Subject: Robot for finishing drywall

Hello,

We fit out offices and schools. Coating and sanding board joints is our slowest and dustiest job, and we can't find enough finishers. We want a battery-powered mobile robot with an arm that sprays joint compound and later sands it, while one operator looks after it. We would take 60 a year.

It must work from skirting height to 3.3 m, over a strip 1.2 m wide from one standing place, then shift along the wall without turning round. Sanding needs up to 100 N on standard 225 mm hook-and-loop discs, and the dust must be caught on board. One filling of compound should cover 15 m² at 0.3 mm. We have other tools in mind, up to 12.5 kg in all, so please keep to the ISO 9409-1-50-4-M6 tool flange. The arm must come off whole, because our exchange stands take a foot with four M8 screws and two 8 mm pins on a 170 mm circle.

On site it passes doors with a 900 mm clear opening and rides hoists that allow 1.0 m of length and 600 kg. Packed for travel it should be no taller than 1.6 m. It should drive at 0.6 m/s and climb a 1 in 12 ramp. A charge must last an eight-hour shift, and a 125 V, 15 A socket must refill it within ten hours.

People walk past while it works. It has to notice them at floor level, and nothing may drop or roll away when the power fails. Gypsum dust and wet compound get everywhere.

This is a premium machine: reliability comes before price. The builder is a small robot maker. The volume won't pay for injection moulds or press tools, and a few fitters assemble each machine with ordinary hand tools.

Regards,
Site equipment manager

---

**What the wall asks for**

A 225 mm disc that reaches 3.3 m has its centre at 3.19 m. The lasting loads are 100 N square to the wall and 12.5 kg at the flange. The machine must also stay up when that 100 N pushes it back at full height.

**1. Height comes from a two-stage lift under a 1.3 m arm**

- *A long arm on a fixed post* needs about 2.27 m of reach from a shoulder 1.0 m up. The tool alone then asks 12.5 × 9.81 × 2.27 = 278 N m. At 1.3 m it asks 160 N m.
- *A single-stage mast* needs about 1,050 mm of stroke to cover the corners of the 1.2 m strip. With its foot at 300 mm and 365 mm for the guide blocks, it stands 1.72 m tall, over the 1.6 m limit.
- *Two stages of 650 mm* give 1,300 mm. The first arm axis travels from 994 to 2,294 mm, and the lowered hood ends at 1,377 mm.

Mast and stages are 120 × 45 mm 6063 extrusions, each moving stage on two size 20 rails with four blocks. A 25 × 10 ball screw lifts the middle stage. Two leaf chains over a sheave lift the front stage twice as far.

The drive gives 2.7 kN. Less about 0.2 kN for the middle stage, that is 1.25 kN, or 127 kg, on the front one. Arm and tool take about 43 kg of it. The screw needs 2,700 × 0.010 / (2π × 0.9) = 4.8 N m, which a 2.4 N m motor gives through a 2:1 belt. A belt can break, so a 5 N m brake sits on the screw itself, where holding takes 4.3 N m.

**2. Three wheels, all driven and all steered**

Two driven wheels with casters can't shift sideways along a wall. Four steered wheels need springs on an uneven floor, and springs would let the raised tool sway. Three wheels always stand firm. The price is a narrower footing: the tipping edge lies only 114 mm from the middle of the base.

With the mass over that middle, 544 × 9.81 × 0.114 = 608 N m holds the machine. Sanding at 3.19 m tips it with 100 × 0.913 × 3.19 = 291 N m, where 0.913 is the part of the push square to that edge. The true centre of mass must be measured with the lift up and the arm out to the side. The 25 mm floor plate and the batteries keep weight low.

- **Driving:** a 1 in 12 ramp takes 544 × 9.81 × 0.083 × 0.11 / 3 = 16 N m a wheel, plus rolling drag. Each motor is rated at 60 N m.
- **Steering:** the near wheel carries about 2.5 kN. Turning its 64 mm tyre on the spot takes about 0.8 × 2,500 × 0.064 / 4 = 32 N m. The gearmotor's 40 N m through 22:88 teeth gives 160 N m.
- **Bearing:** a crossed-roller ring carries each unit, so one bearing takes both weight and tilting.

**3. An arm of three joint sizes**

| Joints | Rated | Peak |
|---|---|---|
| 1, 2 | 280 N m | 433 N m |
| 3 | 125 N m | 204 N m |
| 4 to 6 | 40 N m | 107 N m |

The first axis lies level and parallel to the wall, so the two long links can sweep in a plane along the wall. Sanding then loads joint 1 with at most 100 × 1.30 = 130 N m. At the wrist, a 12.5 kg tool with its centre 50 mm off the flange has a lever of up to √(120² + 167²) = 205 mm about joint 4, and asks 25 N m.

Each joint has a frameless motor and a hollow 100:1 strain wave reducer in an A356 casting. Supply and data run through the hollow shafts from board to board, so the joints' own leads need no loops outside. The hoses and the tool's leads still do.

The brake is a pin that catches a star on the motor shaft. A rigid star would shock the reducer, so it slips between two bronze washers. In the large joints it slips at an estimated 3.5 N m, or 350 N m at the output: above the rating, below the peak. That takes dry washers with a friction of 0.25; at 0.2 it falls to the rating. Each joint's slip must be measured before release.

**4. The sanding head floats**

Holding 100 N with the joints alone means correcting 1.3 m of arm for every ripple. A guided air cylinder with ±8 mm of float moves only the head. Its 36 mm bore needs about 1 bar for 100 N. A gimbal with ±17° lays the pad flat.

With a friction of 0.5, the pad needs 100 × 0.5 × 0.075 = 3.8 N m; its motor gives 4.5 N m. A brush ring closes the shroud to the wall. Four radial screws release the sander, and the spray adapter uses the same four.

**5. Dust, compound and cables share one route**

A hanging link chain with a 71.5 mm bend radius takes six lines up to the front stage. The 30 mm suction hose lies inside its U, which saves width but leaves only 19 mm of radius on the hose's inner side. A thin hose on a wire spiral is needed.

As drawn, the hopper holds 5.5 l, which is 18 m² at 0.3 mm. The pump gives 2 l/min at 200 bar.

**6. Power and stopping**

Two 51.2 V, 80 Ah batteries hold 8.2 kWh. Three floor-level scanners and the stop button make the drives brake under power. Then torque is removed, two contactors in series open, and spring brakes hold wheels, lift and arm.

**Making it, 60 a year**

- **Chassis:** laser-cut S235, welded. The three slewing seats are milled in one plane afterwards, because welding moves them.
- **Cabinets and hood:** folded 5052 sheet. Cabinet and enclosure fronts are separate sheets, since the brake can't close the whole box.
- **Stages:** sawn extrusions with 1.5 mm of stock on both faces, milled for the rails.
- **Joint housings and elbow:** seven sand castings a machine, each round one core, then milled at the ends and drilled.
- **Arm tubes, cups, flanges:** sawn or turned 6061.
- **Gear and belt guards, caps, shroud, gimbal:** printed PA12, which needs no moulds.
- **Bought:** motors, reducers, bearings, rails, screw, batteries, drives, scanners, extractor, pump, hoses and cover.

**Assembly and service**

1. Weld, mill and coat the chassis; raise the wheel units into it; fit the scanners.
2. Stand the mast between its cheeks and shim it; run on the stages; fit screw, belt, brakes and chains.
3. Fit the electrics, and slide the batteries in from the front.
4. Fit rear decks, cable carrier, extractor and cabinets, then lid, arm bracket and hood.
5. Screw the arm's foot to the bracket. Build the joints on the bench, join them from the shoulder outward, thread the bus, close the caps and set the arm on its foot.
6. Pull on the cover, clamp the hoses, mount the sander and prove the stop circuit.

The dust bag comes out through the cabinet door. The deck lid slides forward off the controllers, and a hatch beside the mast gives access to grease the screw.

**Check against the brief**

| Target | Verdict |
|---|---|
| 3.3 m over a 1.2 m strip | Met: with the disc's centre 3.19 m up and 0.6 m to the side, it is √(0.90² + 0.6²) = 1.08 m from the shoulder's centre, within the arm's 1.30 m. The strip is centred on the shoulder, 0.12 m beside the machine's middle |
| Skirting height | To be tested: within reach, but the arm must clear the base, by a path still to be worked out |
| 100 N sanding | To be tested: the drives suffice, and the force sensor reads to 300 N, as a 100 N one would leave no reserve |
| 12.5 kg tools | Met within a limit: tool and push ask 123 + 100 = 223 N of the 300 N sensor; a 100 N one couldn't even carry the tool. Joints 1 to 3 stretched level are estimated at or just over their ratings. With tools over 6 kg the controller therefore keeps the tool's centre within 0.6 m of joints 1 and 2 and 0.5 m of joint 3, measured level and square to the joint's axis. At 12.5 kg that takes 123 × (1.39 − 0.6) = 97 N m off joints 1 and 2, and 123 × (0.78 − 0.5) = 34 N m off joint 3. The strip asks only 0.6 m to the side, which the arm reaches with its elbow out on that side |
| Tool flange, arm foot, 225 mm discs | Met: four M6 on 50 mm; four M8 and two 8 mm pins on 170 mm; 225 mm pad. The arm comes off whole once the tool is off, the plug at its foot is pulled and the hose clamps are opened |
| 15 m² a filling | To be tested: 18 m² if nothing is lost. Overspray and residue may take 1 l; if they take more, the hopper must grow |
| Shift along the wall without turning | Met: every wheel steers by ±135° |
| Dust caught on board; dust and wet compound kept out | Extractor, arm cover and joint seals fitted; to be tested. The base's rear slots, the cabinet's vents and the enclosure's grille still need filters, and the deck's opening round lift and cable carrier needs brushes |
| 900 mm door, 1.0 m length | Base met: 789 mm over guards and drain valve, 891 mm long; parked arm to be tested |
| 1.6 m packed height | Body met: 1.38 m; parked arm to be tested, once a pose within door, hoist and height is found |
| 600 kg | 544 kg without the feet; to be weighed with them |
| 0.6 m/s | Met: 0.70 m/s |
| 1 in 12 ramp | Drive torque met; the guards' 44 mm clearance to be tested at the ramp's foot |
| Eight-hour shift | 8.2 h at a mean of 1 kW; to be tested, as sander and extractor at full load take 1.25 kW, which is 6.6 h. The shift's mean load must first be worked out, and the batteries enlarged if it or ageing asks for more |
| Ten-hour charge | Met: 160 Ah / 20 A = 8 h |
| People, power failure | Missed: a passer-by who leans on the raised machine can tip it, and a burst compound hose could injure one. Scanners and brakes fitted; stop circuit to be tested |
| Ordinary hand tools | Enough for screws and glue; whether a hand press seats the 0.03 mm press fits has to be tried |
| Reliability | Not shown: the life of reducers, ball screw and chains must be calculated |
| Price | Not costed |

Weak spots:

- The footing is narrow: the base is estimated to go over at a tilt of about 10°, so it may only creep with the lift up. Sanding leaves 608 − 291 = 317 N m, which a passer-by who leans on it can overcome. Two powered feet that hold without power, one on either side of the near wheel and as far apart as the other two wheels, must stand on the floor while it works with the lift up; they may use part of the 56 kg left under the hoist's limit. Still to be worked out are their place beside the near scanners, their drive, and the lock that keeps the arm from working at height until they stand.
- The suction hose's 19 mm bend, and the compound hose's bends, of 28.5 mm radius into the carrier and 37 mm round the hood's nose, need life tests. A burst at 200 bar could injure a passer-by, so the compound hose's bends must first be opened to the least radius its maker allows at that pressure; channel and hood may grow. That radius, and the room for it, have still to be worked out.

The model below still lacks the feet, the wider hose bends, the filters and the brushes. I won't release it without them.

design.py (build123d, millimetres) builds the pieces and their assembly, and ends with product, the parts list, where each made piece names the folder of its shop programs. Its other words: bodies: what moves as one, the first standing still; joins: how the copies of a body hold; joints: a tree, each at 0 in the pose drawn; stops: copies that meet at the end of a range; couples: gears, screws, belts and cables; rolls: how it runs on the floor; cables: drawn only; order: each copy with the way it comes from, and how far; show: about six seconds of the product at work; along: threaded on before the wire is fixed; slings: cloth or cord fast to two bodies; yearly: how many are made in a year; spec: the ratings, loads, sizes and flows of such a product; drives: what moves each axis; tools: tool points with their payload; tolerances: datums, sizes and fits that matter, by piece. Part 1 of 6:

FILE: design.py
"""Drywall finishing mobile robot: a base on three steered wheels, a telescoping mast, a sleeved six-axis arm and a gimballed sander."""

import math
from types import SimpleNamespace as Sizes

from build123d import *


# ---------------------------------------------------------------- sizes: base (+x is toward the wall)
HALF_W, HALF_L = 381, 438
REAR_CUT, FRONT_CUT = 98, 82  # the corners are cut off at 45 degrees
SKIN, SKIRT_Z, DECK_Z, SLOPE_X = 3, 88, 605, 255
FLOOR_T, PLATE, WHEEL_PLATE_Z = 25, 20, 272  # floor plate and wheel plate
FLOOR_TOP, WHEEL_PLATE_TOP = SKIRT_Z + FLOOR_T, WHEEL_PLATE_Z + PLATE
ARCH_X, ARCH_R, ARCH_TOP = 5, 145, 230
LINER_T, LINER_DEEP, LINER_BAND, SWING_R = 2, 165, 40, 139
REAR_SLOTS = [(-104, 130), (-52, 200), (0, 270), (52, 200), (104, 130)]  # y, length
REAR_SLOT_Z, LIGHT_Z, SONAR_Z, INLET_Z = 388, 436, 226, 560
INLET_U, POCKET_U, POCKET_W, POCKET_Z = -26, 37, 40, 567  # along the rear corner face
CORNER_PITCH = 88  # screws of the light strips and corner sonars
RAIL_W, RAIL_T, RAIL_L, REAR_RAIL_L, LID_RAIL_L = 25, 8, 500, 190, 260  # deck rails
LID_X, LID_GAP, MAST_WAY = -98, 1, (-96, 128)  # where the lid meets the rear decks, and the gap between these
SCANNER_D, GUARD_Z, GUARD_T, GUARD_BEND = 76, 44, 6, 10

# wheel units
WHEELS = {"near": (ARCH_X, -290, 0, 0), "rear": (-236, 250, 180, 0), "front": (236, 250, 180, 180)}  # x, y, turn of the fork, side of the steering motor
WHEEL_R, TYRE_W, RIM_D, WELL_R = 110, 64, 180, 143
MODULE, GEAR_TEETH, PINION_TEETH, GEAR_Z, GEAR_W, BACKLASH = 2, 88, 22, 228, 20, 0.25
GEAR_CENTRES = MODULE * (GEAR_TEETH + PINION_TEETH) / 2
SLEW_OD, SLEW_ID, SLEW_SPLIT, SLEW_W, SLEW_SUNK = 165, 80, 124, 22, 5.4  # crossed roller ring RU124G: ten holes for M5 in each ring, counterbored from opposite sides
SLEW_SEAT, SLEW_Z = SLEW_OD + 2, WHEEL_PLATE_Z + 1.5  # the three seats are milled in one plane after welding
FORK_IN, FORK_T, FORK_W, MOTOR_FLATS, MOTOR_T, COVER_T, NOSE_D, WEB_AT = 42, 20, 144, 138, 38, 12, 110, 20
FORK_HEAD_W, FORK_HEAD_T, FORK_HEAD_H, GEAR_SHIELD_T, GEAR_SHIELD_Y = 92, 36, 42, 1.5, -34

# ---------------------------------------------------------------- sizes: lift
LIFT, STROKE = 55, 650  # the middle stage stands LIFT above its lowest place, the front one twice that
PROFILE_W, PROFILE_D, STAGE_L, GUIDE_H = 120, 45, 1030, 30  # size 20 profile rails
MAST_X, MAST_TOP, MAST_LIP = -351.5, 1335, (26, 3)
MIDDLE_X, FRONT_X = MAST_X + PROFILE_D + GUIDE_H, MAST_X + 2 * (PROFILE_D + GUIDE_H)
MIDDLE_Z, FRONT_Z = 300 + LIFT, 310 + 2 * LIFT
SIDE = PROFILE_W / 2
RAIL_Y, BLOCK_Z = 28, (42, 327)
LAND, LAND_W, SHIM_T, SHIMS = 1.5, 108, 0.5, 3  # the die's stock on both faces of a profile, and the shims between mast and far cheek
SCREW_Y, SCREW_D, SCREW_LEAD, SCREW_END_D, MOTOR_SHAFT_D = 98, 25, 10, 12, 16
BELT_Z, BELT_W, PULLEY_TEETH, BELT_PITCH, BELT_CENTRES = 244, 15, (40, 20), 5, 149.2  # a 450 belt, under the wheel plate
PULLEY_Z, MOTOR_Z, CRADLE_SLIDE = (234, 263), 275, 5
NUT_Z, NUT_H, NUT_LEG, NUT_LEG_T, NUT_W, BUFFER_H = MIDDLE_Z + 85, 40, 68, 11, 66, 8
HEAD_Z, HEAD_T, HEAD_H = NUT_Z + NUT_H + NUT_LEG + STROKE - LIFT + BUFFER_H, 28, 110
BRAKE_Z, BRAKE_D, BRAKE_H = HEAD_Z + HEAD_T, 66, 28
SHEAVE_D, SHEAVE_Z, CHAIN_Y, ANCHOR_Z = 90, MIDDLE_Z + 980, (73, 87), FRONT_Z + 90
BRACKET_T, BRACKET_H, ARM_X, ARM_Z = 20, 190, 243, 1104
HOOD_Z, HOOD_NEAR, HOOD_FAR, HOOD_HEM, HOOD_TAIL = FRONT_Z + STAGE_L, -130, 195, 1226, 1120
HOOD_PLATE, HOOD_CAP, HOOD_NOSE, HOOD_CHEEK = 6, 31, -135, -271
CARRIER_Y, CARRIER_DEEP, CARRIER_WALL, CARRIER_PITCH = (-118, -79), 44, 3, 55
LEG_X, CARRIER_ENDS, LEG_LINKS = (-190, -333), (1240, 1186), (3, 12)  # the carrier's fixed leg and its moving one
BEND_Z = 406 + LIFT  # where the two meet, under the deck
CHANNEL_FRONT, CHANNEL_FOOT, CHANNEL_TOP, CHANNEL_SHOULDER = -125, 610, 1258, 1227
HANGER_T, HANGER_GAP, GUARD_X, GUARD_TOP = 6, 10, -359, 780
NOSE_R, NOSE_NEAR, NOSE_WALL, CAMERA_Y = 56, -110, 3, 90

# ---------------------------------------------------------------- sizes: cabinets
SHEET = 2
CABINET_IN, CABINET_BACK, CABINET_FRONT, CABINET_TOP, CABINET_BEVEL = -125, -375, -128, 1058, (85, 47)
ENCLOSURE_IN, ENCLOSURE_TOP, FENCE_X = 131, 980, 130
PLINTH_TOP, PLINTH_BACK, HEM_W, HEM_KNEE, HEM_FOOT = 675, 12, 12.5, -258, -135
RISER_AT, RISER_D, RISER_TOP, CUFF_H = (-240, -160), 36, 1239, 32
DOOR_Z, LATCH_Z, VENT_Z, VENT_W, VENT_H = (775, 1050), (845, 977), 716, 100, 72
END_SEAM_Z, BAND_Z, BAND_SHEET, HATCH_Y, HATCH_Z = 779, (755, 796), 3, (86, 140), (676, 900)
DOME_AT, GASKET_T = (-318, 255), 2

# ---------------------------------------------------------------- sizes: arm
BASE_TO_SHOULDER, SHOULDER_OUT, UPPER_ARM, ELBOW_BACK, FOREARM = 180.7, 176, 612.7, 136.7, 571.55
WRIST_1, WRIST_2, WRIST_3 = 134.85, 119.85, 116.55
LEAN, UPPER_ANGLE, FORE_ANGLE, WRIST_ANGLE, TOOL_ANGLE = 26, -28.5, 55, 92, 191
UPPER_TUBE, FORE_TUBE, TUBE_WALL, TUBE_LAP, TUBE_SKIM = 110, 86, 3, 30, 1  # the laps of both tubes are turned true
SLIP, PRESS, TIGHT, BOND, SQUEEZE = 0.04, 0.03, 0.02, 0.1, 0.4  # on the diameter: pilots, press fits, dowels, bonded seats, rubber
BEARING_SEAT = 0.01  # a turning inner ring's seat, k5
PIN_HOLE, PIN_SLOT, SLOT_DEEP = 8.02, 13, 12  # a pair of 8 mm dowels goes into an FG8 hole and a slot as wide
PIN_PLAY, LAP_PLAY = 0.1, 0.2  # on the diameter: a dowel beside a pilot or another dowel, and the glue in a tube's lap

# The three joint sizes. z runs from the output face into the housing
# rated is what a joint gives for hours: its reducer's mean limit, or less if its motor gives less; peak is the reducer's limit at start and stop
LARGE = Sizes(name="large", size=32, d=150, stub_z=86, stub=90, cap=12, dome=(30, 1), m=5, spigot=134, spigot_l=14, hollow=110, reducer=138, reducer_circle=126, reducer_z=(16, 50), output=108, output_circle=90,
              cup=112, floor=6, stator=(100, 60, 40), bearing="6005", wave=24, rotor_seat=32, rated=280, peak=433, speed=120, watts=900, clutch=520, cap_screws=6, grams=(1500, 1250, 250, 900, 330))
MEDIUM = Sizes(name="medium", size=25, d=118, stub_z=68, stub=72, cap=10, dome=(26, 1), m=4, spigot=104, spigot_l=12, hollow=82, reducer=106, reducer_circle=96, reducer_z=(15, 41), output=80, output_circle=66,
               cup=83, floor=5, stator=(70, 45, 26), bearing="6805", wave=24, rotor_seat=30, rated=125, peak=204, speed=180, watts=550, clutch=250, cap_screws=3, grams=(720, 580, 140, 330, 130))
SMALL = Sizes(name="small", size=20, d=90, stub_z=62, stub=57.85, cap=16, dome=(25, 0.85), m=3, spigot=78, spigot_l=10, hollow=58, reducer=80, reducer_circle=72, reducer_z=(14, 34), output=60, output_circle=48,
              cup=62, floor=4, stator=(50, 32, 20), bearing="6804", wave=19, rotor_seat=24, rated=40, peak=107, speed=180, watts=200, clutch=100, cap_screws=3, grams=(340, 290, 70, 130, 45))
BEARINGS = {"6804": (20, 32, 7, 23.8), "6805": (25, 37, 7, 28.8), "6005": (25, 47, 12, 32), "6002": (15, 32, 9, 20.4)}  # bore, outside, width, over the inner ring
RATIO, CAST_WALL, BLEND, COLLAR, HOUSING_Z, OUTPUT_Z, OUTPUT_WEB = 100, 4.5, 1.8, 5, 8, 11, 13
SLANT, LIP, CAP_WALL = 14, 12, 2.5  # the seam under each cap falls away from the stub
CABLE_TUBE, SHAFT_BORE, STAR_SEAT, SHIELD_T, BOARD_D, BOARD_CIRCLE, BOARD_UP, BOARD_T = 15, 16, 19, 8, 70, 60, 26, 1.6
for s in (LARGE, MEDIUM, SMALL):
    s.top = s.stub_z + s.d / 2 + 1
    s.fall = s.d * math.tan(math.radians(SLANT))
    s.shoulder = s.reducer_z[1] + s.floor  # where the cartridge seats in the housing
    s.ring_top = s.shoulder + 2.5 * s.m + 3
    s.bearing_z = s.reducer_z[1] + 2
    s.floor_top = s.bearing_z + BEARINGS[s.bearing][2]
    s.stator_z = s.floor_top + 3
    s.shield_z = s.stator_z + s.stator[2] + 5
    s.leads = (s.stator[0] + s.stator[1]) // 4 + (1 if s is SMALL else 0)  # radius of the motor leads
    s.lead_d = 2 if s is SMALL else 2.6
    s.deck = s.shield_z + SHIELD_T  # carries brake and board
FOOT_D, FOOT_T, FOOT_CIRCLE, FOOT_H = 190, 12, 170, BASE_TO_SHOULDER - LARGE.stub_z
ELBOW_Z, ELBOW_STUB = ELBOW_BACK - MEDIUM.stub_z, 100
WRIST_SPACER = WRIST_1 - SMALL.stub_z - SMALL.stub
SENSOR_RING, SENSOR_L, FLANGE_AT = 19, 22, WRIST_3 - SMALL.stub_z
CLOTH, BAND_W, BAND_T, SADDLE_FOOT, UPPER_BANDS, FORE_BANDS, HOSE_D, HOSE_UP = 1.5, 16, 0.8, 3, (205, 460), (200, 450), 30, 26
SPRAY_D, SPRAY_EYE = 10, (6, 24)  # the compound hose, and its place beside the suction hose

# ---------------------------------------------------------------- sizes: sander (z runs toward the wall)
COUPLING_T, COUPLING_RIM, CYLINDER_D, CYLINDER_L, RAM_TOP, FLOAT = 12, 23, 80, 40, 64, 8
GIMBAL_Z, GIMBAL_W, GIMBAL_T, GIMBAL_BORE, GIMBAL_TURN, GIMBAL_RANGE = 114, 112, 14, 84, -15, 17
YOKE_W, YOKE_T, YOKE_BEND, LUG_W, LUG_FOOT = 22, 8, 32, 52, 5
PIVOT_D, BUSH_D, BUSH_L, INSERT_D, INSERT_L = 6, 7, 4, 6, 10  # bushes and inserts
BACK_Z, BACK_T, BACK_D, SHROUD_D, SHROUD_RIM, PAD_D, PAD_SEAT, PAD_FACE, SANDER_D = 30, 8, 156, 240, 64, 225, 52, 72, 70


# ================================================================ sketches and features that many pieces use
UP, DOWN = (Align.CENTER, Align.CENTER, Align.MIN), (Align.CENTER, Align.CENTER, Align.MAX)
FLIP = Rot(180, 0, 0)
PITCH = {2.5: 0.45, 3: 0.5, 4: 0.7, 5: 0.8, 6: 1, 8: 1.25, 10: 1.5, 12: 1.75}
CLEARANCE = {2.9: 3.4, 3: 3.4, 4: 4.5, 4.2: 4.5, 5: 5.5, 6: 6.6, 8: 9, 10: 11, 12: 13}
PILOT = {2.9: 2.2, 4.2: 3.3}  # for tapping screws
CLINCH = {3: (4.2, 6.3, 1.5), 4: (5.4, 7.9, 2), 5: (6.4, 8.7, 2)}  # self-clinching nuts: shank, body, height
STUD = 6  # of a standoff


def polar(r, angle):
    return r * math.cos(math.radians(angle)), r * math.sin(math.radians(angle))


def outline(points, plane=Plane.XY, bevel=False):
    """A face through points (x, y); a third number rounds that corner, or bevels it."""
    corners = []
    for k, (x, y, *size) in enumerate(points):
        p = Vector(x, y)
        if not size or not size[0]:
            corners.append([p])
            continue
        a, b = ((Vector(*points[i % len(points)][:2]) - p).normalized() for i in (k - 1, k + 1))
        half = math.radians(a.get_angle(b)) / 2
        leg = size[0] if bevel else size[0] / math.tan(half)
        crown = [] if bevel else [p + (a + b).normalized() * size[0] * (1 / math.sin(half) - 1)]
        corners.append([p + a * leg, *crown, p + b * leg])
    edges = []
    for corner, following in zip(corners, corners[1:] + corners[:1]):
        if len(corner) > 1:
            edges.append(Edge.make_line(*corner) if bevel else Edge.make_three_point_arc(*corner))
        if (following[0] - corner[-1]).length > 1e-6:
            edges.append(Edge.make_line(corner[-1], following[0]))
    face = Face(Wire(edges))
    return plane * (face if face.normal_at().Z > 0 else -face)


def half_section(points, rounded=False):
    """The half section of a turned piece from (diameter, z, chamfer), to revolve about z."""
    return outline([(d / 2, *rest) for d, *rest in points], Plane.XZ, bevel=not rounded)


def inset(line, by):
    """An open line of points, moved to its left."""
    ways = [(Vector(*b) - Vector(*a)).normalized() for a, b in zip(line, line[1:])]
    left = [Vector(-w.Y, w.X) for w in ways[:1] + ways + ways[-1:]]
    moved = [Vector(*p) + (a + b) * (by / (1 + a.dot(b))) for p, a, b in zip(line, left, left[1:])]
    return [(p.X, p.Y) for p in moved]


def bent(line, t, plane=Plane.XY, r=None):
    """The section of a sheet of thickness t that lies left of the line, bent at an inside radius of r, or else of t."""
    turns = [0] + [1 if (b[0] - a[0]) * (c[1] - b[1]) > (b[1] - a[1]) * (c[0] - b[0]) else -1 for a, b, c in zip(line, line[1:], line[2:])] + [0]
    radius = {0: 0, 1: (r or t) + t, -1: r or t}
    return outline([(*p, radius[k]) for p, k in zip(line, turns)] + [(*p, radius[-k]) for p, k in zip(inset(line, t), turns)][::-1], plane)


def wall(a, b):
    """The outside of an upright wall from a to b: x along it from its middle, y up from the floor."""
    way = (Vector(*b) - Vector(*a)).normalized()
    return Plane((Vector(*a) + Vector(*b)) / 2, x_dir=way, z_dir=(way.Y, -way.X, 0))


def level(z):
    return Plane.XY.offset(z)


def across(y):
    """An upright plane at y that looks toward -y: its x is x, its y is z."""
    return Plane.XZ.offset(-y)


def behind(y):
    """An upright plane at y that looks toward +y: its x is -x, its y is z."""
    return Plane((0, y, 0), x_dir=(-1, 0, 0), z_dir=(0, 1, 0))


def frame(origin, z, x):
    return Plane(origin, x_dir=x, z_dir=z).location


def rod(d, z0, z1, at=Location(), mode=Mode.ADD):
    with Locations(at * Pos(0, 0, z0)):
        Cylinder(d / 2, z1 - z0, align=UP, mode=mode)


def bore(d, z0, z1, at=Location()):
    rod(d, z0, z1, at, Mode.SUBTRACT)


def slot(at, width, length, deep):
    """A milled slot with round ends; it runs along the y of that place, and into its z."""
    with BuildSketch(Plane(at), mode=Mode.PRIVATE) as sketch:
        SlotOverall(length, width, rotation=90)
    extrude(Plane(at) * sketch.sketch_local, deep, mode=Mode.SUBTRACT)


def block(x, y, z, at=Location(), mode=Mode.ADD):
    with Locations(at * Pos(min(x), min(y), min(z))):
        Box(*(abs(b - a) for a, b in (x, y, z)), align=Align.MIN, mode=mode)


def rectangle(w, h, r=0, at=(0, 0), plane=Plane.XY, bevel=False):
    return outline([(at[0] + i * w / 2, at[1] + k * h / 2, r) for i, k in ((-1, -1), (1, -1), (1, 1), (-1, 1))], plane, bevel)


def loop(big, small, span, z):
    """The face inside a band that is drawn round two circles, the small one on +x."""
    a = math.degrees(math.acos((big - small) / span))
    back = Edge.make_three_point_arc(polar(big, a), (-big, 0), polar(big, -a))
    fore = Edge.make_three_point_arc(*(Vector(span, 0) + Vector(*polar(small, k)) for k in (-a, 0, a)))
    return level(z) * Face(Wire([back, Edge.make_line(back @ 1, fore @ 0), fore, Edge.make_line(fore @ 1, back @ 0)]))


def circle_of(d, count, first=0, z=0, turn=Location()):
    return [Pos(*polar(d / 2, first + k * 360 / count), z) * turn for k in range(count)]


def radial(d, z, count=8):
    return [Rot(0, 0, (k + 0.5) * 360 / count) * Pos(d / 2, 0, z) * Rot(0, 90, 0) for k in range(count)]


def on(plane, points, turn=Location()):
    return [plane.location * Pos(*p) * turn for p in points]


def grid(xs, ys):
    return [(x, y) for x in xs for y in ys]


class Screws:
    """A pattern of screws: each place is under a head, with the shank along -z; grip is what they clamp."""

    KINDS = {"cap": "ISO4762", "button": "ISO7380", "countersunk": "ISO10642", "set": "ISO4026", "tapping": "TAPPING"}

    def __init__(self, kind, d, length, grip, places):
        self.kind, self.d, self.length, self.grip, self.places = kind, d, length, grip, places
        size = f"{'' if kind == 'tapping' else 'M'}{d}x{length}"
        self.name, self.standard = f"{kind.capitalize()} screw {size}", f"{self.KINDS[kind]} {size}"

    def at(self, *frames):
        return Screws(self.kind, self.d, self.length, self.grip, [f * p for f in frames for p in self.places])

    def seen_from(self, place):
        return self.at(place.inverse())

    def threads(self):
        return [{"male": False, "d": self.d, "pitch": PITCH[self.d], "from": tuple((p * Pos(0, 0, -self.grip)).position), "to": tuple((p * Pos(0, 0, -self.length - 1)).position)} for p in self.places]


def holes(places, section):
    tool = Solid.revolve(half_section(section), 360, Axis.Z)
    add([place * tool for place in places], mode=Mode.SUBTRACT)


def drill(screws, sunk=0):
    """Clearance holes; sunk is the depth of the counterbore over the head's seat."""
    d, end = CLEARANCE[screws.d], -screws.grip - (2 if screws.kind == "countersunk" else 0)
    if screws.kind == "countersunk":
        head = 2.24 * screws.d + 1
        mouth = [(0, 0.5), (head, 0.5), (d, 0.5 - (head - d) / 2)]
    else:
        head = {3: 6.5, 4: 8, 5: 10, 6: 11, 8: 15}.get(screws.d)
        mouth = [(0, sunk), (head, sunk), (head, 0), (d, 0)] if sunk else [(0, 0), (d, 0)]
    holes(screws.places, mouth + [(d, end), (0, end)])


def tap(screws, through=0):
    """Tapped holes, or pilot holes for tapping screws; through is the wall that they pass."""
    d, top = PILOT.get(screws.d, screws.d), -screws.grip + 0.01
    if through or screws.kind == "tapping":
        end = -screws.grip - through - 0.01 if through else -screws.length - 2
        return holes(screws.places, [(0, top), (d, top), (d, end), (0, end)])
    pitch = PITCH[d]
    end, core = -screws.length - 2 * pitch, round(d - pitch + 0.01, 1)
    holes(screws.places, [(0, top), (d, top), (d, end), (core, end), (core, end - 2 * pitch), (0, end - 2 * pitch - 0.3 * core)])


def tapped(screws):
    """The blind tapped holes of a bought unit."""
    tap(screws, screws.length - screws.grip + 2 * PITCH[screws.d])


def nut_holes(screws, sheet):
    """For self-clinching nuts, in a sheet that is too thin to tap."""
    d, top, end = CLINCH[screws.d][0], -screws.grip + 0.01, -screws.grip - sheet - 0.01
    holes(screws.places, [(0, top), (d, top), (d, end), (0, end)])


def gear_outline(teeth, plane):
    """Involute teeth, 20 degrees, with a tooth on +x."""
    pitch_r, pressure = MODULE * teeth / 2, math.radians(20)
    base, tip, root = pitch_r * math.cos(pressure), pitch_r + MODULE, pitch_r - 1.25 * MODULE
    involute = lambda a: math.tan(a) - a
    half = lambda r: math.degrees((math.pi * MODULE - BACKLASH) / 4 / pitch_r + involute(pressure) - involute(math.acos(min(base / r, 1))))
    foot, edges = max(base, root), []
    for k in range(teeth):
        a, step = k * 360 / teeth, 360 / teeth
        for side in (-1, 1):
            edges.append(Edge.make_three_point_arc(*(polar(r, a + side * half(r)) for r in (foot, (foot + tip) / 2, tip))))
            if foot > root:
                edges.append(Edge.make_line(*(polar(r, a + side * half(r)) for r in (root, foot))))
        edges.append(Edge.make_line(polar(tip, a - half(tip)), polar(tip, a + half(tip))))
        edges.append(Edge.make_line(polar(root, a + half(root)), polar(root, a + step - half(root))))
    face = Face(Wire.combine(edges)[0])
    return plane * (face if face.normal_at().Z > 0 else -face)


# ================================================================ standard parts
def make_screw(kind, d, length):
    head, high = {"cap": ({3: 5.5, 4: 7, 5: 8.5, 6: 10, 8: 13, 10: 16, 12: 18}.get(d), d), "button": (1.75 * d if d > 5 else 1.9 * d, 0.55 * d), "countersunk": (2.24 * d, 0), "set": (d, 0), "tapping": (1.9 * d, 0.7 * d)}[kind]
    crown = {"cap": [(d, 0), (head, 0), (head, high)], "countersunk": [(d, -0.62 * d), (head, 0)], "set": [(d, 0)]}.get(kind, [(d, 0), (head, 0), (head, 0.25 * high), (0.6 * head, high)])
    with BuildPart() as screw:
        revolve(half_section([(0, -length), (d, -length), *crown, (0, high)]), Axis.Z)
        extrude(outline([polar((0.45 if kind == "cap" else 0.32) * d, 60 * k) for k in range(6)], level(high)), -0.4 * d, mode=Mode.SUBTRACT)
    return screw.part


def make_ring(bore_d, outside, z0, z1):
    with BuildPart() as ring:
        revolve(half_section([(bore_d, z0), (outside, z0), (outside, z1), (bore_d, z1)]), Axis.Z)
    return ring.part


def make_bearing(number, ring):
    bore_d, outside, width, split = BEARINGS[number]
    return make_ring(bore_d, split, 0, width) if ring == "inner" else make_ring(split + 0.6, outside, 0, width)


def make_pin(d, length):
    with BuildPart() as pin:
        revolve(half_section([(0, 0), (d, 0, 0.1 * d), (d, length, 0.1 * d), (0, length)]), Axis.Z)
    return pin.part


def make_clinch_nut(d):
    shank, body, high = CLINCH[d]
    with BuildPart() as nut:
        revolve(half_section([(d, -0.9), (shank, -0.9), (shank, 0), (body, 0), (body, high), (d, high)]), Axis.Z)
    return nut.part


def make_grommet(way, hole, sheet):
    """It sits in a hole from z = 0 down through the sheet."""
    with BuildPart() as grommet:
        revolve(half_section([(way, 2.5, 1), (hole + 6, 2.5, 1), (hole + 6, 0), (hole + SQUEEZE, 0), (hole + SQUEEZE, -sheet), (hole + 2, -sheet), (hole - 1, -sheet - 2.5), (way, -sheet - 2.5, 1)]), Axis.Z)
    return grommet.part


def make_standoff(length):
    """Hexagon standoff with an M3 stud below and an M3 hole above."""
    with BuildPart() as standoff:
        extrude(outline([polar(2.9, 60 * k) for k in range(6)]), length)
        rod(3, -STUD, 0)
        bore(3, length - 7, length)
    return standoff.part


def make_buffer(high):
    """Rubber buffer between two steel plates, with an M6 stud."""
    with BuildPart() as buffer:
        rod(30, 0, high)
        rod(6, -8, 0)
    return buffer.part


def unit_screws(length, width):
    return Screws("cap", 5, 8, 3, on(level(3), [(-length / 2 - 7, 0), (length / 2 + 7, 0)]))


def make_unit(length, width, high):
    """A cased electrical unit on a base with two ears, with cooling grooves and a row of sockets on top; more sockets lie flush in its ends."""
    with BuildPart() as unit:
        extrude(rectangle(length + 28, min(width, 30), 4), 3)
        extrude(rectangle(length, width, 3), high - 6)
        block((-length / 2 + 5, -length / 2 + 19), (-width / 2 + 5, width / 2 - 5), (high - 6, high))
        with Locations(*[(x, 0, high - 6) for x in range(int(-length / 2 + 30), int(length / 2 - 5), 14)] or [(0, 0, 2 * high)]):
            Box(5, width, 6, mode=Mode.SUBTRACT)
        drill(unit_screws(length, width))
    return unit.part


def make_wall_unit(screws, length, width, deep):
    """A cased unit that is screwed to the inside of a skin."""
    with BuildPart() as unit:
        extrude(rectangle(length, width, 4, plane=level(-SKIN)), -deep)
        tapped(screws)
    return unit.part


# ================================================================ chassis
FRONT_SKIN = HALF_W - SKIN  # the front panel lies on the skins' returns
END_LINE = [(-HALF_W, -HALF_L + REAR_CUT), (-HALF_W + REAR_CUT, -HALF_L), (HALF_W - FRONT_CUT, -HALF_L), (FRONT_SKIN, -HALF_L + FRONT_CUT - SKIN), (FRONT_SKIN, -HALF_L + FRONT_CUT + 45)]
REAR_CORNER, END_FACE, FRONT_CORNER = wall(*END_LINE[:2]), across(-HALF_L), wall(*END_LINE[2:4])
REAR_FACE = wall((-HALF_W, 1), (-HALF_W, -1))  # its x is -y
CORNERS = [REAR_CORNER, FRONT_CORNER, *(wall(*[(x, -y) for x, y in ends[::-1]]) for ends in (END_LINE[:2], END_LINE[2:4]))]
INSIDE = inset(END_LINE, SKIN)[:4]
INSIDE[0] = (-HALF_W + SKIN, INSIDE[0][1] - (-HALF_W + SKIN - INSIDE[0][0]))
SKIN_TOP = DECK_Z - SKIN
SCANNERS = [Pos(-298, -355, SKIRT_Z) * Rot(0, 0, -135), Pos(300, -366, SKIRT_Z) * Rot(0, 0, -45), Pos(0, 385, SKIRT_Z) * Rot(0, 0, 90)]  # x looks outward
WHEEL_FRAMES = {name: Pos(x, y, 0) * Rot(0, 0, turn) for name, (x, y, turn, _) in WHEELS.items()}
STEER_FRAMES = {name: Pos(x, y, 0) * Rot(0, 0, side) * Pos(GEAR_CENTRES, 0, WHEEL_PLATE_TOP) for name, (x, y, _, side) in WHEELS.items()}
BATTERY, TERMINALS = (440, 220, 155), (183, 207)  # plus and minus
BATTERIES = [Pos(145, -20, z) for z in (FLOOR_TOP, WHEEL_PLATE_TOP)]
TRAY_Z, TRAY_X, TRAY_Y = WHEEL_PLATE_TOP + BATTERY[2] + 8, (-70, 270), (-175, 165)
UNITS = {  # length, width, height, places
    "Arm controller": (290, 150, 135, [Pos(90, 80, TRAY_Z)]),
    "Servo drive": (110, 32, 100, [Pos(x, -85, TRAY_Z) * Rot(0, 0, 90) for x in (-48, -10, 28, 66)]),
    "Computer": (120, 100, 62, [Pos(145, -85, TRAY_Z) * Rot(0, 0, 90)]),
    "Safety controller": (110, 45, 95, [Pos(228, -85, TRAY_Z) * Rot(0, 0, 90)]),
    "Contactor": (50, 46, 70, [Pos(-160, y, WHEEL_PLATE_TOP) for y in (-170, -230)]),
    "Main fuse": (70, 30, 36, [Pos(240, -245, WHEEL_PLATE_TOP)]),
    "Battery isolator": (60, 50, 70, [Pos(345, -265, WHEEL_PLATE_TOP) * Rot(0, 0, 90)]),
    "Fuse block": (120, 56, 45, [Pos(-150, -310, WHEEL_PLATE_TOP)]),
    "Precharge resistor": (40, 24, 26, [Pos(-160, -128, WHEEL_PLATE_TOP)]),
    "Control fuses": (60, 40, 36, [Pos(-270, -160, WHEEL_PLATE_TOP)]),
    "Mains fuse": (50, 26, 36, [Pos(-130, -395, WHEEL_PLATE_TOP)]),
    "Hopper": (180, 150, 270, [Pos(-2, 303, WHEEL_PLATE_TOP) * Rot(0, 0, 90)]),
    "Spray pump": (170, 110, 190, [Pos(195, 365, WHEEL_PLATE_TOP)]),
    "Dust extractor": (150, 180, 410, [Pos(RISER_AT[0], -230, DECK_Z)]),
    "Compressor": (150, 130, 210, [Pos(-235, 250, DECK_Z)]),
    "Pressure valve": (50, 36, 60, [Pos(-235, 157, DECK_Z)])}
ON_PLATE, ON_TRAY = ("Contactor", "Main fuse", "Battery isolator", "Fuse block", "Precharge resistor", "Control fuses", "Mains fuse", "Hopper", "Spray pump"), ("Arm controller", "Servo drive", "Computer", "Safety controller")
ON_DECK = {-1: ("Dust extractor",), 1: ("Compressor", "Pressure valve")}
EARTH = Pos(-215, -385, WHEEL_PLATE_TOP)
ISOLATOR_HANDLE, HANDLE_D = Plane.YZ.offset(HALF_W).location * Pos(UNITS["Battery isolator"][3][0].position.Y, WHEEL_PLATE_TOP + 32), 50  # flush in the front panel
WALL_UNITS = {  # place, size, screw pitches
    "Charger": (END_FACE.location * Pos(175.5, 452), (215, 90, 60), (189, 51)),
    "Router": (END_FACE.location * Pos(9.5, 449), (62, 116, 36), (37, 90)),
    "Converter": (REAR_FACE.location * Pos(247, 448), (110, 200, 45), (82, 171))}
PLATE_WAYS, DECK_WAYS = [(340, -190), (-270, -345), (280, -345), (-115, 395)], [(-180, -390), (-200, 370), (-300, 160)]  # for cables and hoses
PLATE_WAY_D, DECK_WAY_D = 40, 32
RELAY_BOARD, RELAY_SIZE, RELAY_POST = Pos(-265, -245, WHEEL_PLATE_TOP) * Rot(0, 0, 90), (110, 70), 12
RELAY_HOLES = grid((-RELAY_SIZE[0] / 2 + 5, RELAY_SIZE[0] / 2 - 5), (-RELAY_SIZE[1] / 2 + 5, RELAY_SIZE[1] / 2 - 5))
LENS_W, LENS_H, LENS_T, SLIT, LIGHT_SIZE, LIGHT_PITCH = 100, 36, 10, (92, 5), (76, 26), 68


def wall_screws(name):
    a, b = WALL_UNITS[name][2]
    return Screws("countersunk", 4, 10, SKIN, on(Plane.XY, grid((-a / 2, a / 2), (-b / 2, b / 2))))


def ear_screws(names):
    return [unit_screws(*UNITS[name][:2]).at(*UNITS[name][3]) for name in names]


def rear_deck_screws(side):
    return Screws("countersunk", 4, 10, SKIN, on(level(DECK_Z), grid((-240, -150), (side * RAIL_AT,)) + grid((REAR_RAIL_X,), (side * 165, side * 305))))


lens_screws = Screws("tapping", 2.9, 9.5, SKIN, on(Plane.XY, grid((-CORNER_PITCH / 2, CORNER_PITCH / 2), (-13, 13))))
light_screws = Screws("tapping", 2.9, 9.5, BOARD_T, on(level(-SKIN - LENS_T - BOARD_T), grid((-LIGHT_PITCH / 2, LIGHT_PITCH / 2), (0,)), FLIP))
sonar_screws = Screws("button", 5, 10, SKIN, on(Plane.XY, grid((-CORNER_PITCH / 2, CORNER_PITCH / 2), (-5,))))
INLET = REAR_CORNER.location * Pos(INLET_U, INLET_Z)
inlet_screws = Screws("button", 4, 10, 5, on(level(5), grid((-26, 26), (-26, 26))))
scanner_screws = Screws("cap", 5, 12, 4, on(level(-4), grid((0,), (-50, 50)), FLIP))
guard_screws = Screws("cap", 6, 16, GUARD_T, on(level(-GUARD_T), grid((-84,), (-25, 25)), FLIP))
battery_floor_screws = Screws("cap", 8, 35, FLOOR_T, on(level(-FLOOR_T), grid((-180, 180), (-90, 90)), FLIP))
battery_ear_screws = Screws("cap", 8, 16, 4, on(level(4), grid((145, 180), (-BATTERY[1] / 2 - 11, BATTERY[1] / 2 + 11))))  # ahead of the tray
tray_screws = Screws("cap", 6, 14, SKIN, on(level(WHEEL_PLATE_TOP + SKIN), [(0, TRAY_Y[0] - 17), (230, TRAY_Y[0] - 17), (-30, TRAY_Y[1] + 17), (60, TRAY_Y[1] + 17)]))
panel_screws = {side: Screws("countersunk", 4, 10, SKIN, on(Plane.YZ.offset(HALF_W), grid((side * 330,), (130, 240, 350, 450)))) for side in (-1, 1)}
RAIL_AT, REAR_RAIL_X = HALF_L - SKIN - RAIL_W / 2, -HALF_W + SKIN + RAIL_W / 2
lid_screws = Screws("countersunk", 4, 10, SKIN, on(level(DECK_Z), grid((-28, 210), (-RAIL_AT, RAIL_AT))))
DECK_RAILS = [Pos(-10, side * RAIL_AT, SKIN_TOP - RAIL_T) for side in (-1, 1)]
REAR_RAILS = [Pos(REAR_RAIL_X, side * 235, SKIN_TOP - RAIL_T) * Rot(0, 0, 90) for side in (-1, 1)]
LID_RAILS = [Pos(229, side * 251, SKIN_TOP - RAIL_T) * Rot(0, 0, 90) for side in (-1, 1)]  # they stiffen the lid behind its bend
lid_rail_screws = Screws("countersunk", 4, 10, SKIN, on(level(RAIL_T + SKIN), grid((-117, 117), (0,)))).at(*LID_RAILS)
TIE_MOUNT_L, TIE_MOUNT_H = 15, 7
base_tie_screw = Screws("countersunk", 3, 8, SKIN, on(REAR_CORNER, [(-31, 377)]))
earth_screw = Screws("cap", 5, 12, 1, [EARTH * Pos(0, 0, 1)])
slew_screws = Screws("cap", 5, 30, SLEW_W - SLEW_SUNK, circle_of(148, 10, 18, SLEW_Z - SLEW_W + SLEW_SUNK, FLIP))
steer_screws = Screws("cap", 6, 20, 8, on(level(8), grid((-6, 24), (-38, 38))))
relay_posts = Screws("cap", 3, STUD, 0, on(Plane.XY, RELAY_HOLES))
relay_screws = Screws("cap", 3, 6, BOARD_T, on(level(RELAY_POST + BOARD_T), RELAY_HOLES))
BUFFERS = [Pos(x, 0, WHEEL_PLATE_TOP) for x in (MIDDLE_X, FRONT_X)]  # under the stages' middle webs


def plan(side_line):
    """A whole outline from its half at -y."""
    return side_line + [(x, -y, *r) for x, y, *r in side_line[::-1]]


def make_floor_plate():
    with BuildPart() as plate:
        extrude(outline(plan(INSIDE), level(SKIRT_Z)), FLOOR_T)
        for x, y, *_ in WHEELS.values():  # the wheel wells, open to the skins
            out, half = (0, ARCH_R + LINER_T) if y < 0 else (math.copysign(100, x), WELL_R)
            extrude(rectangle(2 * half + 2 * abs(out), 2 * WELL_R + 200, WELL_R - 20, (x + out, y + math.copysign(100, y)), level(SKIRT_Z)), FLOOR_T, mode=Mode.SUBTRACT)
        for place in SCANNERS:
            extrude(place * rectangle(SCANNER_D + 102, SCANNER_D + 2, SCANNER_D / 2, (50, 0)), FLOOR_T, mode=Mode.SUBTRACT)
        tap(scanner_screws.at(*SCANNERS))
        tap(guard_screws.at(*SCANNERS))
        drill(battery_floor_screws.at(BATTERIES[0]))
    return plate.part


def make_wheel_plate():
    with BuildPart() as plate:
        extrude(outline(plan(INSIDE), level(WHEEL_PLATE_Z)), PLATE)
        for name in WHEELS:
            bore(SLEW_SPLIT + 4, WHEEL_PLATE_Z, WHEEL_PLATE_TOP, WHEEL_FRAMES[name])  # the way to the inner ring's screws
            bore(SLEW_SEAT, WHEEL_PLATE_Z, SLEW_Z, WHEEL_FRAMES[name])
            bore(24, -PLATE, 0, STEER_FRAMES[name])  # locates the gearhead's nose
        with Locations(*on(level(WHEEL_PLATE_Z), PLATE_WAYS)):
            Cylinder(PLATE_WAY_D / 2, PLATE, align=UP, mode=Mode.SUBTRACT)
        bore(SUPPORT_D + 0.3, WHEEL_PLATE_Z, WHEEL_PLATE_TOP, SCREW_AXIS)
        extrude(MOTOR_AXIS * rectangle(CRADLE_L + 2 * CRADLE_SLIDE + 6, CRADLE_W + 2, 3, plane=level(WHEEL_PLATE_Z)), PLATE, mode=Mode.SUBTRACT)
        drill(belt_guard_screws)
        for screws in (slew_screws.at(*WHEEL_FRAMES.values()), steer_screws.at(*STEER_FRAMES.values()), battery_ear_screws.at(BATTERIES[1]), tray_screws, support_screws, cradle_screws, earth_screw,
                       Screws("cap", 6, 8, 0, BUFFERS), *ear_screws(ON_PLATE)):
            tap(screws, PLATE)
        tap(relay_posts.at(RELAY_BOARD))
    return plate.part


def under_slope(x):
    """The height of the deck's underside where it falls toward the front."""
    return DECK_Z - (x - SLOPE_X) - SKIN * math.sqrt(2)


def make_end_skin(near=True):
    """One end of the base with its two corner faces. The far one is its mirror image without arch and fittings"""
    knee, corner_x, half = SLOPE_X - SKIN * math.tan(math.pi / 8), END_LINE[2][0], math.dist(*END_LINE[2:4]) / 2
    upper, lower = math.floor(under_slope(corner_x + 4)), math.floor(under_slope(HALF_W))
    with BuildPart() as skin:
        extrude(bent(END_LINE, SKIN, level(SKIRT_Z)), SKIN_TOP - SKIRT_Z)
        block((corner_x - 4, HALF_W), (-HALF_L, 0), (upper, DECK_Z), mode=Mode.SUBTRACT)
        extrude(outline([(knee - 2, SKIN_TOP), (corner_x - 4, under_slope(corner_x - 4) - 1), (corner_x - 4, SKIN_TOP)], END_FACE), -SKIN, mode=Mode.SUBTRACT)
        extrude(outline([(-half + 5, upper), (half - 5, lower), (half + 60, lower), (half + 60, upper)], FRONT_CORNER), -50, mode=Mode.SUBTRACT)
        for corner in CORNERS[:2]:
            extrude(rectangle(*SLIT, 2, (0, LIGHT_Z), corner), -SKIN, mode=Mode.SUBTRACT)
            extrude(rectangle(20, 61, 10, (0, SONAR_Z), corner), -SKIN, mode=Mode.SUBTRACT)
            drill(lens_screws.at(corner.location * Pos(0, LIGHT_Z)))
            drill(sonar_screws.at(corner.location * Pos(0, SONAR_Z)))
        nut_holes(panel_screws[-1], SKIN)
        if near:
            with BuildSketch(END_FACE):
                with Locations((ARCH_X, ARCH_TOP - ARCH_R)):
                    Circle(ARCH_R)
            extrude(amount=-SKIN, mode=Mode.SUBTRACT)
            extrude(rectangle(POCKET_W, 60, 3, (POCKET_U, POCKET_Z + 30), REAR_CORNER), -SKIN, mode=Mode.SUBTRACT)
            bore(44, -SKIN, 0, INLET)
            nut_holes(inlet_screws.at(INLET), SKIN)
            drill(base_tie_screw)
            for name in ("Charger", "Router"):
                drill(wall_screws(name).at(WALL_UNITS[name][0]))
        else:
            mirror(about=Plane.XZ, mode=Mode.REPLACE)
    return skin.part


def make_rear_skin():
    with BuildPart() as skin:
        with BuildSketch(REAR_FACE):
            with Locations((0, (SKIRT_Z + SKIN_TOP) / 2)):
                Rectangle(-2 * inset(END_LINE, SKIN)[0][1], SKIN_TOP - SKIRT_Z)
            for y, length in REAR_SLOTS:
                with Locations((y, REAR_SLOT_Z)):
                    SlotOverall(length, 5, rotation=90, mode=Mode.SUBTRACT)
        extrude(amount=-SKIN)
        drill(wall_screws("Converter").at(WALL_UNITS["Converter"][0]))
    return skin.part


def make_front_panel():
    """The door to the batteries"""
    with BuildPart() as panel:
        top = math.floor(under_slope(HALF_W))
        extrude(rectangle(700, top - SKIRT_Z, 4, (0, (top + SKIRT_Z) / 2), Plane.YZ.offset(FRONT_SKIN)), SKIN)
        bore(HANDLE_D + 2, -SKIN, 0, ISOLATOR_HANDLE)
        for screws in panel_screws.values():
            drill(screws)
    return panel.part


def make_arch_cheek():
    with BuildPart() as cheek:
        extrude(rectangle(HALF_L - SKIN - 170, WHEEL_PLATE_Z - FLOOR_TOP, 0, (-(HALF_L - SKIN + 170) / 2, (WHEEL_PLATE_Z + FLOOR_TOP) / 2), Plane.YZ), SKIN / 2, both=True)
    return cheek.part


def make_arch_liner():
    """Rolled to the arch, and down over the floor plate's edge; behind its front band it is cut away for the wheel unit's swing."""
    y, foot = SKIN - HALF_L, math.sqrt(ARCH_R ** 2 - (SKIRT_Z - ARCH_TOP + ARCH_R) ** 2)
    vault = Face.extrude(Edge.make_three_point_arc((ARCH_X + foot, y, SKIRT_Z), (ARCH_X, y, ARCH_TOP), (ARCH_X - foot, y, SKIRT_Z)), (0, LINER_DEEP, 0))
    with BuildPart() as swing:
        rod(2 * SWING_R, 0, WHEEL_PLATE_Z, WHEEL_FRAMES["near"])
        block((-HALF_W, HALF_W), (-HALF_L, y + LINER_BAND), (0, WHEEL_PLATE_Z), mode=Mode.SUBTRACT)
    with BuildPart() as liner:
        thicken((vault - swing.part).face(), LINER_T)
    return liner.part


def make_deck_rail(length, place):
    with BuildPart() as rail:
        Box(length, RAIL_W, RAIL_T, align=UP)
        for screws in (lid_screws, lid_rail_screws, rear_deck_screws(-1)):
            tap(screws.seen_from(place), RAIL_T)
    return rail.part


def make_strap_pocket():
    """Closes the tie-down opening in the rear corner."""
    with BuildPart() as pocket:
        extrude(bent([(-SKIN, POCKET_Z - SHEET), (-SKIN - 26, POCKET_Z - SHEET), (-SKIN - 26, SKIN_TOP - 1)][::-1], SHEET, Plane((POCKET_U, 0, 0), x_dir=(0, 0, 1), z_dir=(-1, 0, 0))), POCKET_W / 2 + 2, both=True)
    return pocket.part


def deck_seam(side, gap=0):
    """From the skin to the mast's way, round the foot of the cabinet's front."""
    return [(CABINET_FRONT + gap, side * HALF_L), (CABINET_FRONT + gap, side * (SEAM_Y + 2 + gap), 3), (LID_X + gap, side * (SEAM_Y + 2 + gap), 3), (LID_X + gap, MAST_WAY[side > 0])]


def deck_ways(side):
    return [Pos(x, y, DECK_Z) for x, y in DECK_WAYS if side * y > 0]


def deck_nuts(side):
    """The screws that go into a rear deck."""
    return [cabinet_screws[side], front_screws[side], *ear_screws(ON_DECK[side])] + [holster_screws.at(HOLSTER)] * (side < 0)


def make_rear_deck(side):
    """Carries the cabinet or the enclosure."""
    with BuildPart() as deck:
        extrude(outline([(-HALF_W, MAST_WAY[side > 0]), *[(x, -side * y) for x, y in END_LINE[:2]], *deck_seam(side)], level(DECK_Z)), -SKIN)
        for way in deck_ways(side):
            bore(DECK_WAY_D, -SKIN, 0, way)
        if side < 0:
            extrude(outline([(GUARD_X + SHEET, CHANNEL_Y, 3), (CHANNEL_FRONT + 5, CHANNEL_Y, 3), (CHANNEL_FRONT + 5, 0), (GUARD_X + SHEET, 0)], level(SKIN_TOP)), SKIN, mode=Mode.SUBTRACT)  # the carrier hangs through here
        drill(rear_deck_screws(side))
        for screws in deck_nuts(side):
            nut_holes(screws, SKIN)
    return deck.part


def make_deck_lid():
    """Slides out forward under the fences, and lays open the controllers, the fuses and the lift motor."""
    slope = Plane((SLOPE_X, 0, DECK_Z), x_dir=(1, 0, -1), z_dir=(1, 0, 1))
    run = lambda x: (x - SLOPE_X) * math.sqrt(2)
    far = MAST_WAY[1] - LID_GAP
    tongue = [(LID_X + LID_GAP, CARRIER_Y[1] + 4, 8), (-165, CARRIER_Y[1] + 4, 8), (-165, far, 8), (LID_X + LID_GAP, far, 3)]  # it closes the mast's way up to the front stage
    with BuildPart() as lid:
        extrude(bent([(HALF_W, DECK_Z - HALF_W + SLOPE_X), (SLOPE_X, DECK_Z), (-HALF_W, DECK_Z)], SKIN, Plane.XZ), HALF_L, both=True)
        for side in (-1, 1):
            extrude(outline([(run(HALF_W - FRONT_CUT), side * HALF_L), (run(HALF_W), side * (HALF_L - FRONT_CUT)), (run(HALF_W), side * HALF_L)], slope), -SKIN, mode=Mode.SUBTRACT)
        extrude(outline([(-HALF_W, -HALF_L), *deck_seam(-1, LID_GAP), *tongue, *deck_seam(1, LID_GAP)[-2::-1], (-HALF_W, HALF_L)], level(DECK_Z)), -SKIN, mode=Mode.SUBTRACT)
        drill(lid_screws)
        drill(lid_rail_screws)
        for side in (-1, 1):
            nut_holes(fence_screws[side], SKIN)
    return lid.part

def make_tray():
    """Bridges the upper battery and carries the controllers"""
    y0, y1, foot = *TRAY_Y, WHEEL_PLATE_TOP + SKIN
    with BuildPart() as tray:
        extrude(bent([(y1 + 28, foot), (y1, foot), (y1, TRAY_Z), (y0, TRAY_Z), (y0, foot), (y0 - 28, foot)], SKIN, Plane.YZ.offset(TRAY_X[0])), TRAY_X[1] - TRAY_X[0])
        drill(tray_screws)
        for screws in ear_screws(ON_TRAY):
            nut_holes(screws, SKIN)
    return tray.part


def make_battery():
    length, width, high = BATTERY
    with BuildPart() as battery:
        extrude(rectangle(length, width, 8), high)
        extrude(rectangle(length - 50, width + 42, 5), 4)
        block((length / 2 - 50, length / 2), (-width / 2, width / 2), (high - 40, high), mode=Mode.SUBTRACT)
        with Locations(*[(x, -60, high - 40) for x in TERMINALS]):
            Box(16, 16, 24, align=UP)
        drill(battery_ear_screws)
        tap(battery_floor_screws)
    return battery.part


def make_isolator():
    """Its handle lies sunk in a collar, and takes a padlock; it is drawn as one with the case"""
    *size, (place,) = UNITS["Battery isolator"]
    handle = place.inverse() * ISOLATOR_HANDLE
    with BuildPart() as isolator:
        add(make_unit(*size))
        rod(HANDLE_D, -12, 0, handle)
        bore(HANDLE_D - 6, -10, 0, handle)
        extrude(handle * rectangle(10, HANDLE_D - 10, 4), -10)
        bore(6, -6, 6, handle * Pos(0, 12, -4.5) * Rot(0, 90, 0))
    return isolator.part


def make_scanner():
    with BuildPart() as scanner:
        revolve(half_section([(0, -34), (56, -34, 3), (68, -8), (SCANNER_D, -8), (SCANNER_D, 60, 4), (0, 60)]), Axis.Z)
        extrude(rectangle(18, 116, 8), -4)
        drill(scanner_screws)
    return scanner.part


def make_scanner_guard():
    low, neck = GUARD_Z - SKIRT_Z, -62
    with BuildPart() as guard:
        extrude(bent([(-98, -GUARD_T), (neck, -GUARD_T), (neck, low), (54, low)], GUARD_T, Plane.XZ, GUARD_BEND), 98, both=True)
        for side in (-1, 1):
            extrude(outline([(x, side * y) for x, y in ((-98, 40), (-42, 40), (6, 98), (-98, 98))]), low, mode=Mode.SUBTRACT)
            extrude(outline([(x, side * y) for x, y in ((24, 98), (54, 68), (54, 98))]), low, mode=Mode.SUBTRACT)
        drill(guard_screws)
    return guard.part


def make_light_lens():
    with BuildPart() as lens:
        extrude(rectangle(LENS_W, LENS_H, 3, plane=level(-SKIN)), -LENS_T)
        extrude(rectangle(SLIT[0] - 0.6, SLIT[1] - 0.6, 2), -SKIN)
        extrude(rectangle(LIGHT_PITCH - 10, LIGHT_SIZE[1] + 2, 3, plane=level(-SKIN - LENS_T)), 7, mode=Mode.SUBTRACT)  # room for the lamps and the plug
        tap(lens_screws)
        tap(light_screws)
    return lens.part


def make_board(length, width, screw_holes):
    with BuildPart() as board:
        extrude(rectangle(length, width, 2), BOARD_T)
        with Locations(*screw_holes):
            Cylinder(1.6, BOARD_T, align=UP, mode=Mode.SUBTRACT)
    return board.part


def make_light_board():
    return make_board(*LIGHT_SIZE, grid((-LIGHT_PITCH / 2, LIGHT_PITCH / 2), (0,)))


def make_relay_board():
    return make_board(*RELAY_SIZE, RELAY_HOLES)


def make_sonar():
    with BuildPart() as sonar:
        extrude(rectangle(CORNER_PITCH + 12, 16, 3, (0, -5), level(-SKIN)), -12)
        extrude(rectangle(34, 72, 5, plane=level(-SKIN)), -22)
        tap(sonar_screws, 12)
    return sonar.part


def make_earth_lug():
    """Ring terminal for M5, on a bare spot of the wheel plate"""
    with BuildPart() as lug:
        rod(10, 0, 1)
        block((-12, 0), (-2.5, 2.5), (0, 1))
        block((-18, -8), (-2.5, 2.5), (0, 5))
        bore(5.3, 0, 1)
    return lug.part


def make_tie_mount():
    """A saddle for a cable tie, with an M3 insert; it stands on the back of a sheet."""
    with BuildPart() as saddle:
        extrude(rectangle(TIE_MOUNT_L, 10, 2), TIE_MOUNT_H)
        for side in (-1, 1):
            block((side * 3.5, side * 5.5), (-2.5, 2.5), (0, TIE_MOUNT_H), mode=Mode.SUBTRACT)
        bore(3, 0, TIE_MOUNT_H)
    return saddle.part


def make_inlet():
    """Flanged mains inlet with its square flap shut; the flap is drawn as one with it"""
    with BuildPart() as inlet:
        extrude(rectangle(68, 70, 11), 5)
        rod(43, -30, 0)
        loft([rectangle(w, w, r, plane=level(z)) for w, r, z in ((60, 8, 5), (60, 8, 11), (55, 6, 14))], ruled=True)
        for place in inlet_screws.places:
            bore(12, 0, 10, place)
        extrude(outline([(24, 1), (40, 1, 2), (40, 15, 4), (24, 15, 2)], Plane.YZ), 11, both=True)  # the flap's hinge
        block((-9, 9), (-33, -28), (11, 14))  # its lip
        drill(inlet_screws)
    return inlet.part


# ================================================================ wheel unit: z is the steering axis
AXLE = Pos(0, 0, WHEEL_R) * Rot(90, 0, 0)  # its z runs out through the motor
MOTOR_IN, MOTOR_OUT, GEAR_TOP = FORK_IN + FORK_T, FORK_IN + FORK_T + MOTOR_T, SLEW_Z - SLEW_W
OCTAGON = [polar(MOTOR_FLATS / 2 / math.cos(math.pi / 8), 22.5 + 45 * k) for k in range(8)]
fork_screws = Screws("cap", 8, 30, 11, on(level(GEAR_Z + 11), grid((-34, 34), (-FORK_IN - 9,)) + grid((-24, 0, 24), (9 - FORK_IN - FORK_HEAD_T,))))
FORK_PINS = on(level(GEAR_Z - 10), grid((-14, 14), (-FORK_IN - 10,)))
gear_screws = Screws("cap", 5, 25, SLEW_W - SLEW_SUNK, circle_of(97, 10, 18, SLEW_Z - SLEW_SUNK))
gear_shield_screws = Screws("button", 4, 10, GEAR_SHIELD_T, circle_of(136, 4, 0, GEAR_Z - GEAR_SHIELD_T, FLIP)[:3])
GROOVE_ANGLE, GROOVE = -36, (10, 56, 9)  # the wheel motor's cable lies in the gear's underside: width, length, depth
GROOVE_AT = Rot(0, 0, GROOVE_ANGLE - 90) * Pos(0, 53, GEAR_Z)
drive_screws = Screws("cap", 6, 22, 10, circle_of(168, 4, 45, MOTOR_IN + 10))
cover_screws = Screws("cap", 4, 14, 6, circle_of(136, 8, 22.5, MOTOR_OUT + 6))
rim_screws = Screws("cap", 8, 20, 10, circle_of(60, 6, 0, -WEB_AT - 10, FLIP))


def make_slew_ring(ring):
    diameters, screws = ((SLEW_SPLIT + 0.3, SLEW_OD), slew_screws) if ring == "outer" else ((SLEW_ID, SLEW_SPLIT - 0.3), gear_screws)
    with BuildPart() as slew:
        add(make_ring(*diameters, GEAR_TOP, SLEW_Z))
        drill(screws, SLEW_SUNK)
    return slew.part


def make_steering_gear():
    with BuildPart() as gear:
        extrude(gear_outline(GEAR_TEETH, level(GEAR_Z)), GEAR_W)
        revolve(half_section([(0, GEAR_Z + GEAR_W), (120, GEAR_Z + GEAR_W), (120, GEAR_TOP), (SLEW_ID - SLIP, GEAR_TOP), (SLEW_ID - SLIP, GEAR_TOP + 4, 0.5), (0, GEAR_TOP + 4)]), Axis.Z)
        bore(68, GEAR_Z, GEAR_TOP + 4)
        slot(GROOVE_AT, *GROOVE)
        drill(fork_screws, GEAR_TOP - GEAR_Z - 10)
        tap(gear_screws, GEAR_TOP - GEAR_Z)
        tap(gear_shield_screws, GEAR_W)
        for pin in FORK_PINS:
            bore(8 + PIN_PLAY, 10, 10 + GEAR_TOP - GEAR_Z, pin)
    return gear.part


def make_gear_shield():
    """Between the tyre and the gear: it shuts the cable's groove, and keeps the tread's grit from the teeth."""
    d, low = MODULE * (GEAR_TEETH + 2) + 3, GEAR_Z - GEAR_SHIELD_T
    with BuildPart() as shield:
        rod(d, low, GEAR_Z)
        block((-d, d), (-d, GEAR_SHIELD_Y), (low, GEAR_Z), mode=Mode.SUBTRACT)
        drill(gear_shield_screws)
    return shield.part


def make_pinion():
    """Keyed to the gearhead's shaft: DIN 6885 key, 5 wide."""
    with BuildPart() as pinion:
        extrude(gear_outline(PINION_TEETH, level(0)), GEAR_W + 1)
        bore(16, 0, GEAR_W + 1)
        block((0, 10.3), (-2.5, 2.5), (0, GEAR_W + 1), mode=Mode.SUBTRACT)
    return pinion.part


PINION_Z = GEAR_Z + 1.5 - WHEEL_PLATE_TOP
pinion_screw = Screws("button", 5, 12, 1.5, [Pos(0, 0, PINION_Z - 1.5) * FLIP])


guard_cup_screws = Screws("cap", 6, 10, 4, on(level(-PLATE - 4), grid((-6,), (-38, 38)), FLIP))  # in the lower ends of the motor's holes


def make_pinion_guard():
    """Keeps fingers and grit out of the mesh."""
    low = PINION_Z - 9
    with BuildPart() as guard:
        extrude(rectangle(50, 92, 8, (9, 0), level(-PLATE)), -4)
        for r, z, mode in ((30, low, Mode.ADD), (27, low + 3, Mode.SUBTRACT)):
            rod(2 * r, z, -PLATE, mode=mode)
            block((-r, 0), (-r, r), (z, -PLATE), mode=mode)
        bore(MODULE * (GEAR_TEETH + 2) + 6, low, -PLATE, Pos(-GEAR_CENTRES, 0))
        drill(guard_cup_screws)
    return guard.part


def make_steering_motor():
    with BuildPart() as motor:
        extrude(rectangle(62, 92, 8, (6, 0)), 8)
        rod(60, 0, 85)
        extrude(rectangle(60, 60, 6, plane=level(85), bevel=True), 105)
        rod(24 - SLIP, -12, 0)
        block((-14, 14), (-12, 12), (190, 204))
        bore(16.2, -12, 20)
        drill(steer_screws)
    return motor.part


def make_steering_shaft():
    with BuildPart() as shaft:
        rod(16, PINION_Z + 0.2, 19.5)
        rod(20, PINION_Z + GEAR_W + 1, -13)
        block((0, 10), (-2.44, 2.44), (PINION_Z + 2, PINION_Z + GEAR_W - 1))
        tap(pinion_screw)
    return shaft.part


def make_fork():
    """Drawn about the axle. Its head is thickened over the motor, for two rows of screws"""
    top, low, half, head = GEAR_Z - WHEEL_R, -FORK_W / 2, FORK_W / 2, FORK_HEAD_W / 2
    with BuildPart() as fork:
        extrude(outline([(-half, low, 14), (half, low, 14), (half, 75, 30), (head, top), (-head, top), (-half, 75, 30)], level(FORK_IN)), FORK_T)
        extrude(outline([(-head, top - FORK_HEAD_H, 12), (head, top - FORK_HEAD_H, 12), (head, top), (-head, top)], level(FORK_IN)), FORK_HEAD_T)
        bore(NOSE_D, FORK_IN, MOTOR_IN)
        tap(drive_screws, FORK_T)
        tap(fork_screws.seen_from(AXLE))
        for pin in FORK_PINS:
            bore(8 - TIGHT, 0, 10, AXLE.inverse() * pin)
    return fork.part


def make_wheel_motor():
    with BuildPart() as motor:
        extrude(outline([(*p, 6) for p in OCTAGON], level(MOTOR_IN)), MOTOR_T)
        for turn in (45, 135):
            extrude(Rot(0, 0, turn) * rectangle(186, 22, 10, plane=level(MOTOR_IN)), 10)
        rod(NOSE_D - SLIP, -WEB_AT + 6, MOTOR_IN)
        bore(80.2, -WEB_AT + 6, 10)
        drill(drive_screws)
        tapped(cover_screws)
    return motor.part


def make_wheel_flange():
    with BuildPart() as flange:
        rod(80, -WEB_AT, 9.5)
        rod(35 - SLIP, -WEB_AT - 6, -WEB_AT)
        tapped(rim_screws)
    return flange.part


def make_motor_cover():
    top = MOTOR_OUT + COVER_T
    with BuildPart() as cover:
        extrude(outline([(*p, 6) for p in OCTAGON], level(MOTOR_OUT)), 6)
        extrude(outline([(0.92 * x, 0.92 * y, 6) for x, y in OCTAGON], level(MOTOR_OUT)), COVER_T)
        for place in cover_screws.places:  # the raised face stands back round each screw
            bore(14, 0, COVER_T, place)
        add(make_ring(52, 66, top - 2, top), mode=Mode.SUBTRACT)
        bore(104, MOTOR_OUT, MOTOR_OUT + 6)  # room for the brake and encoder
        drill(cover_screws)
    return cover.part
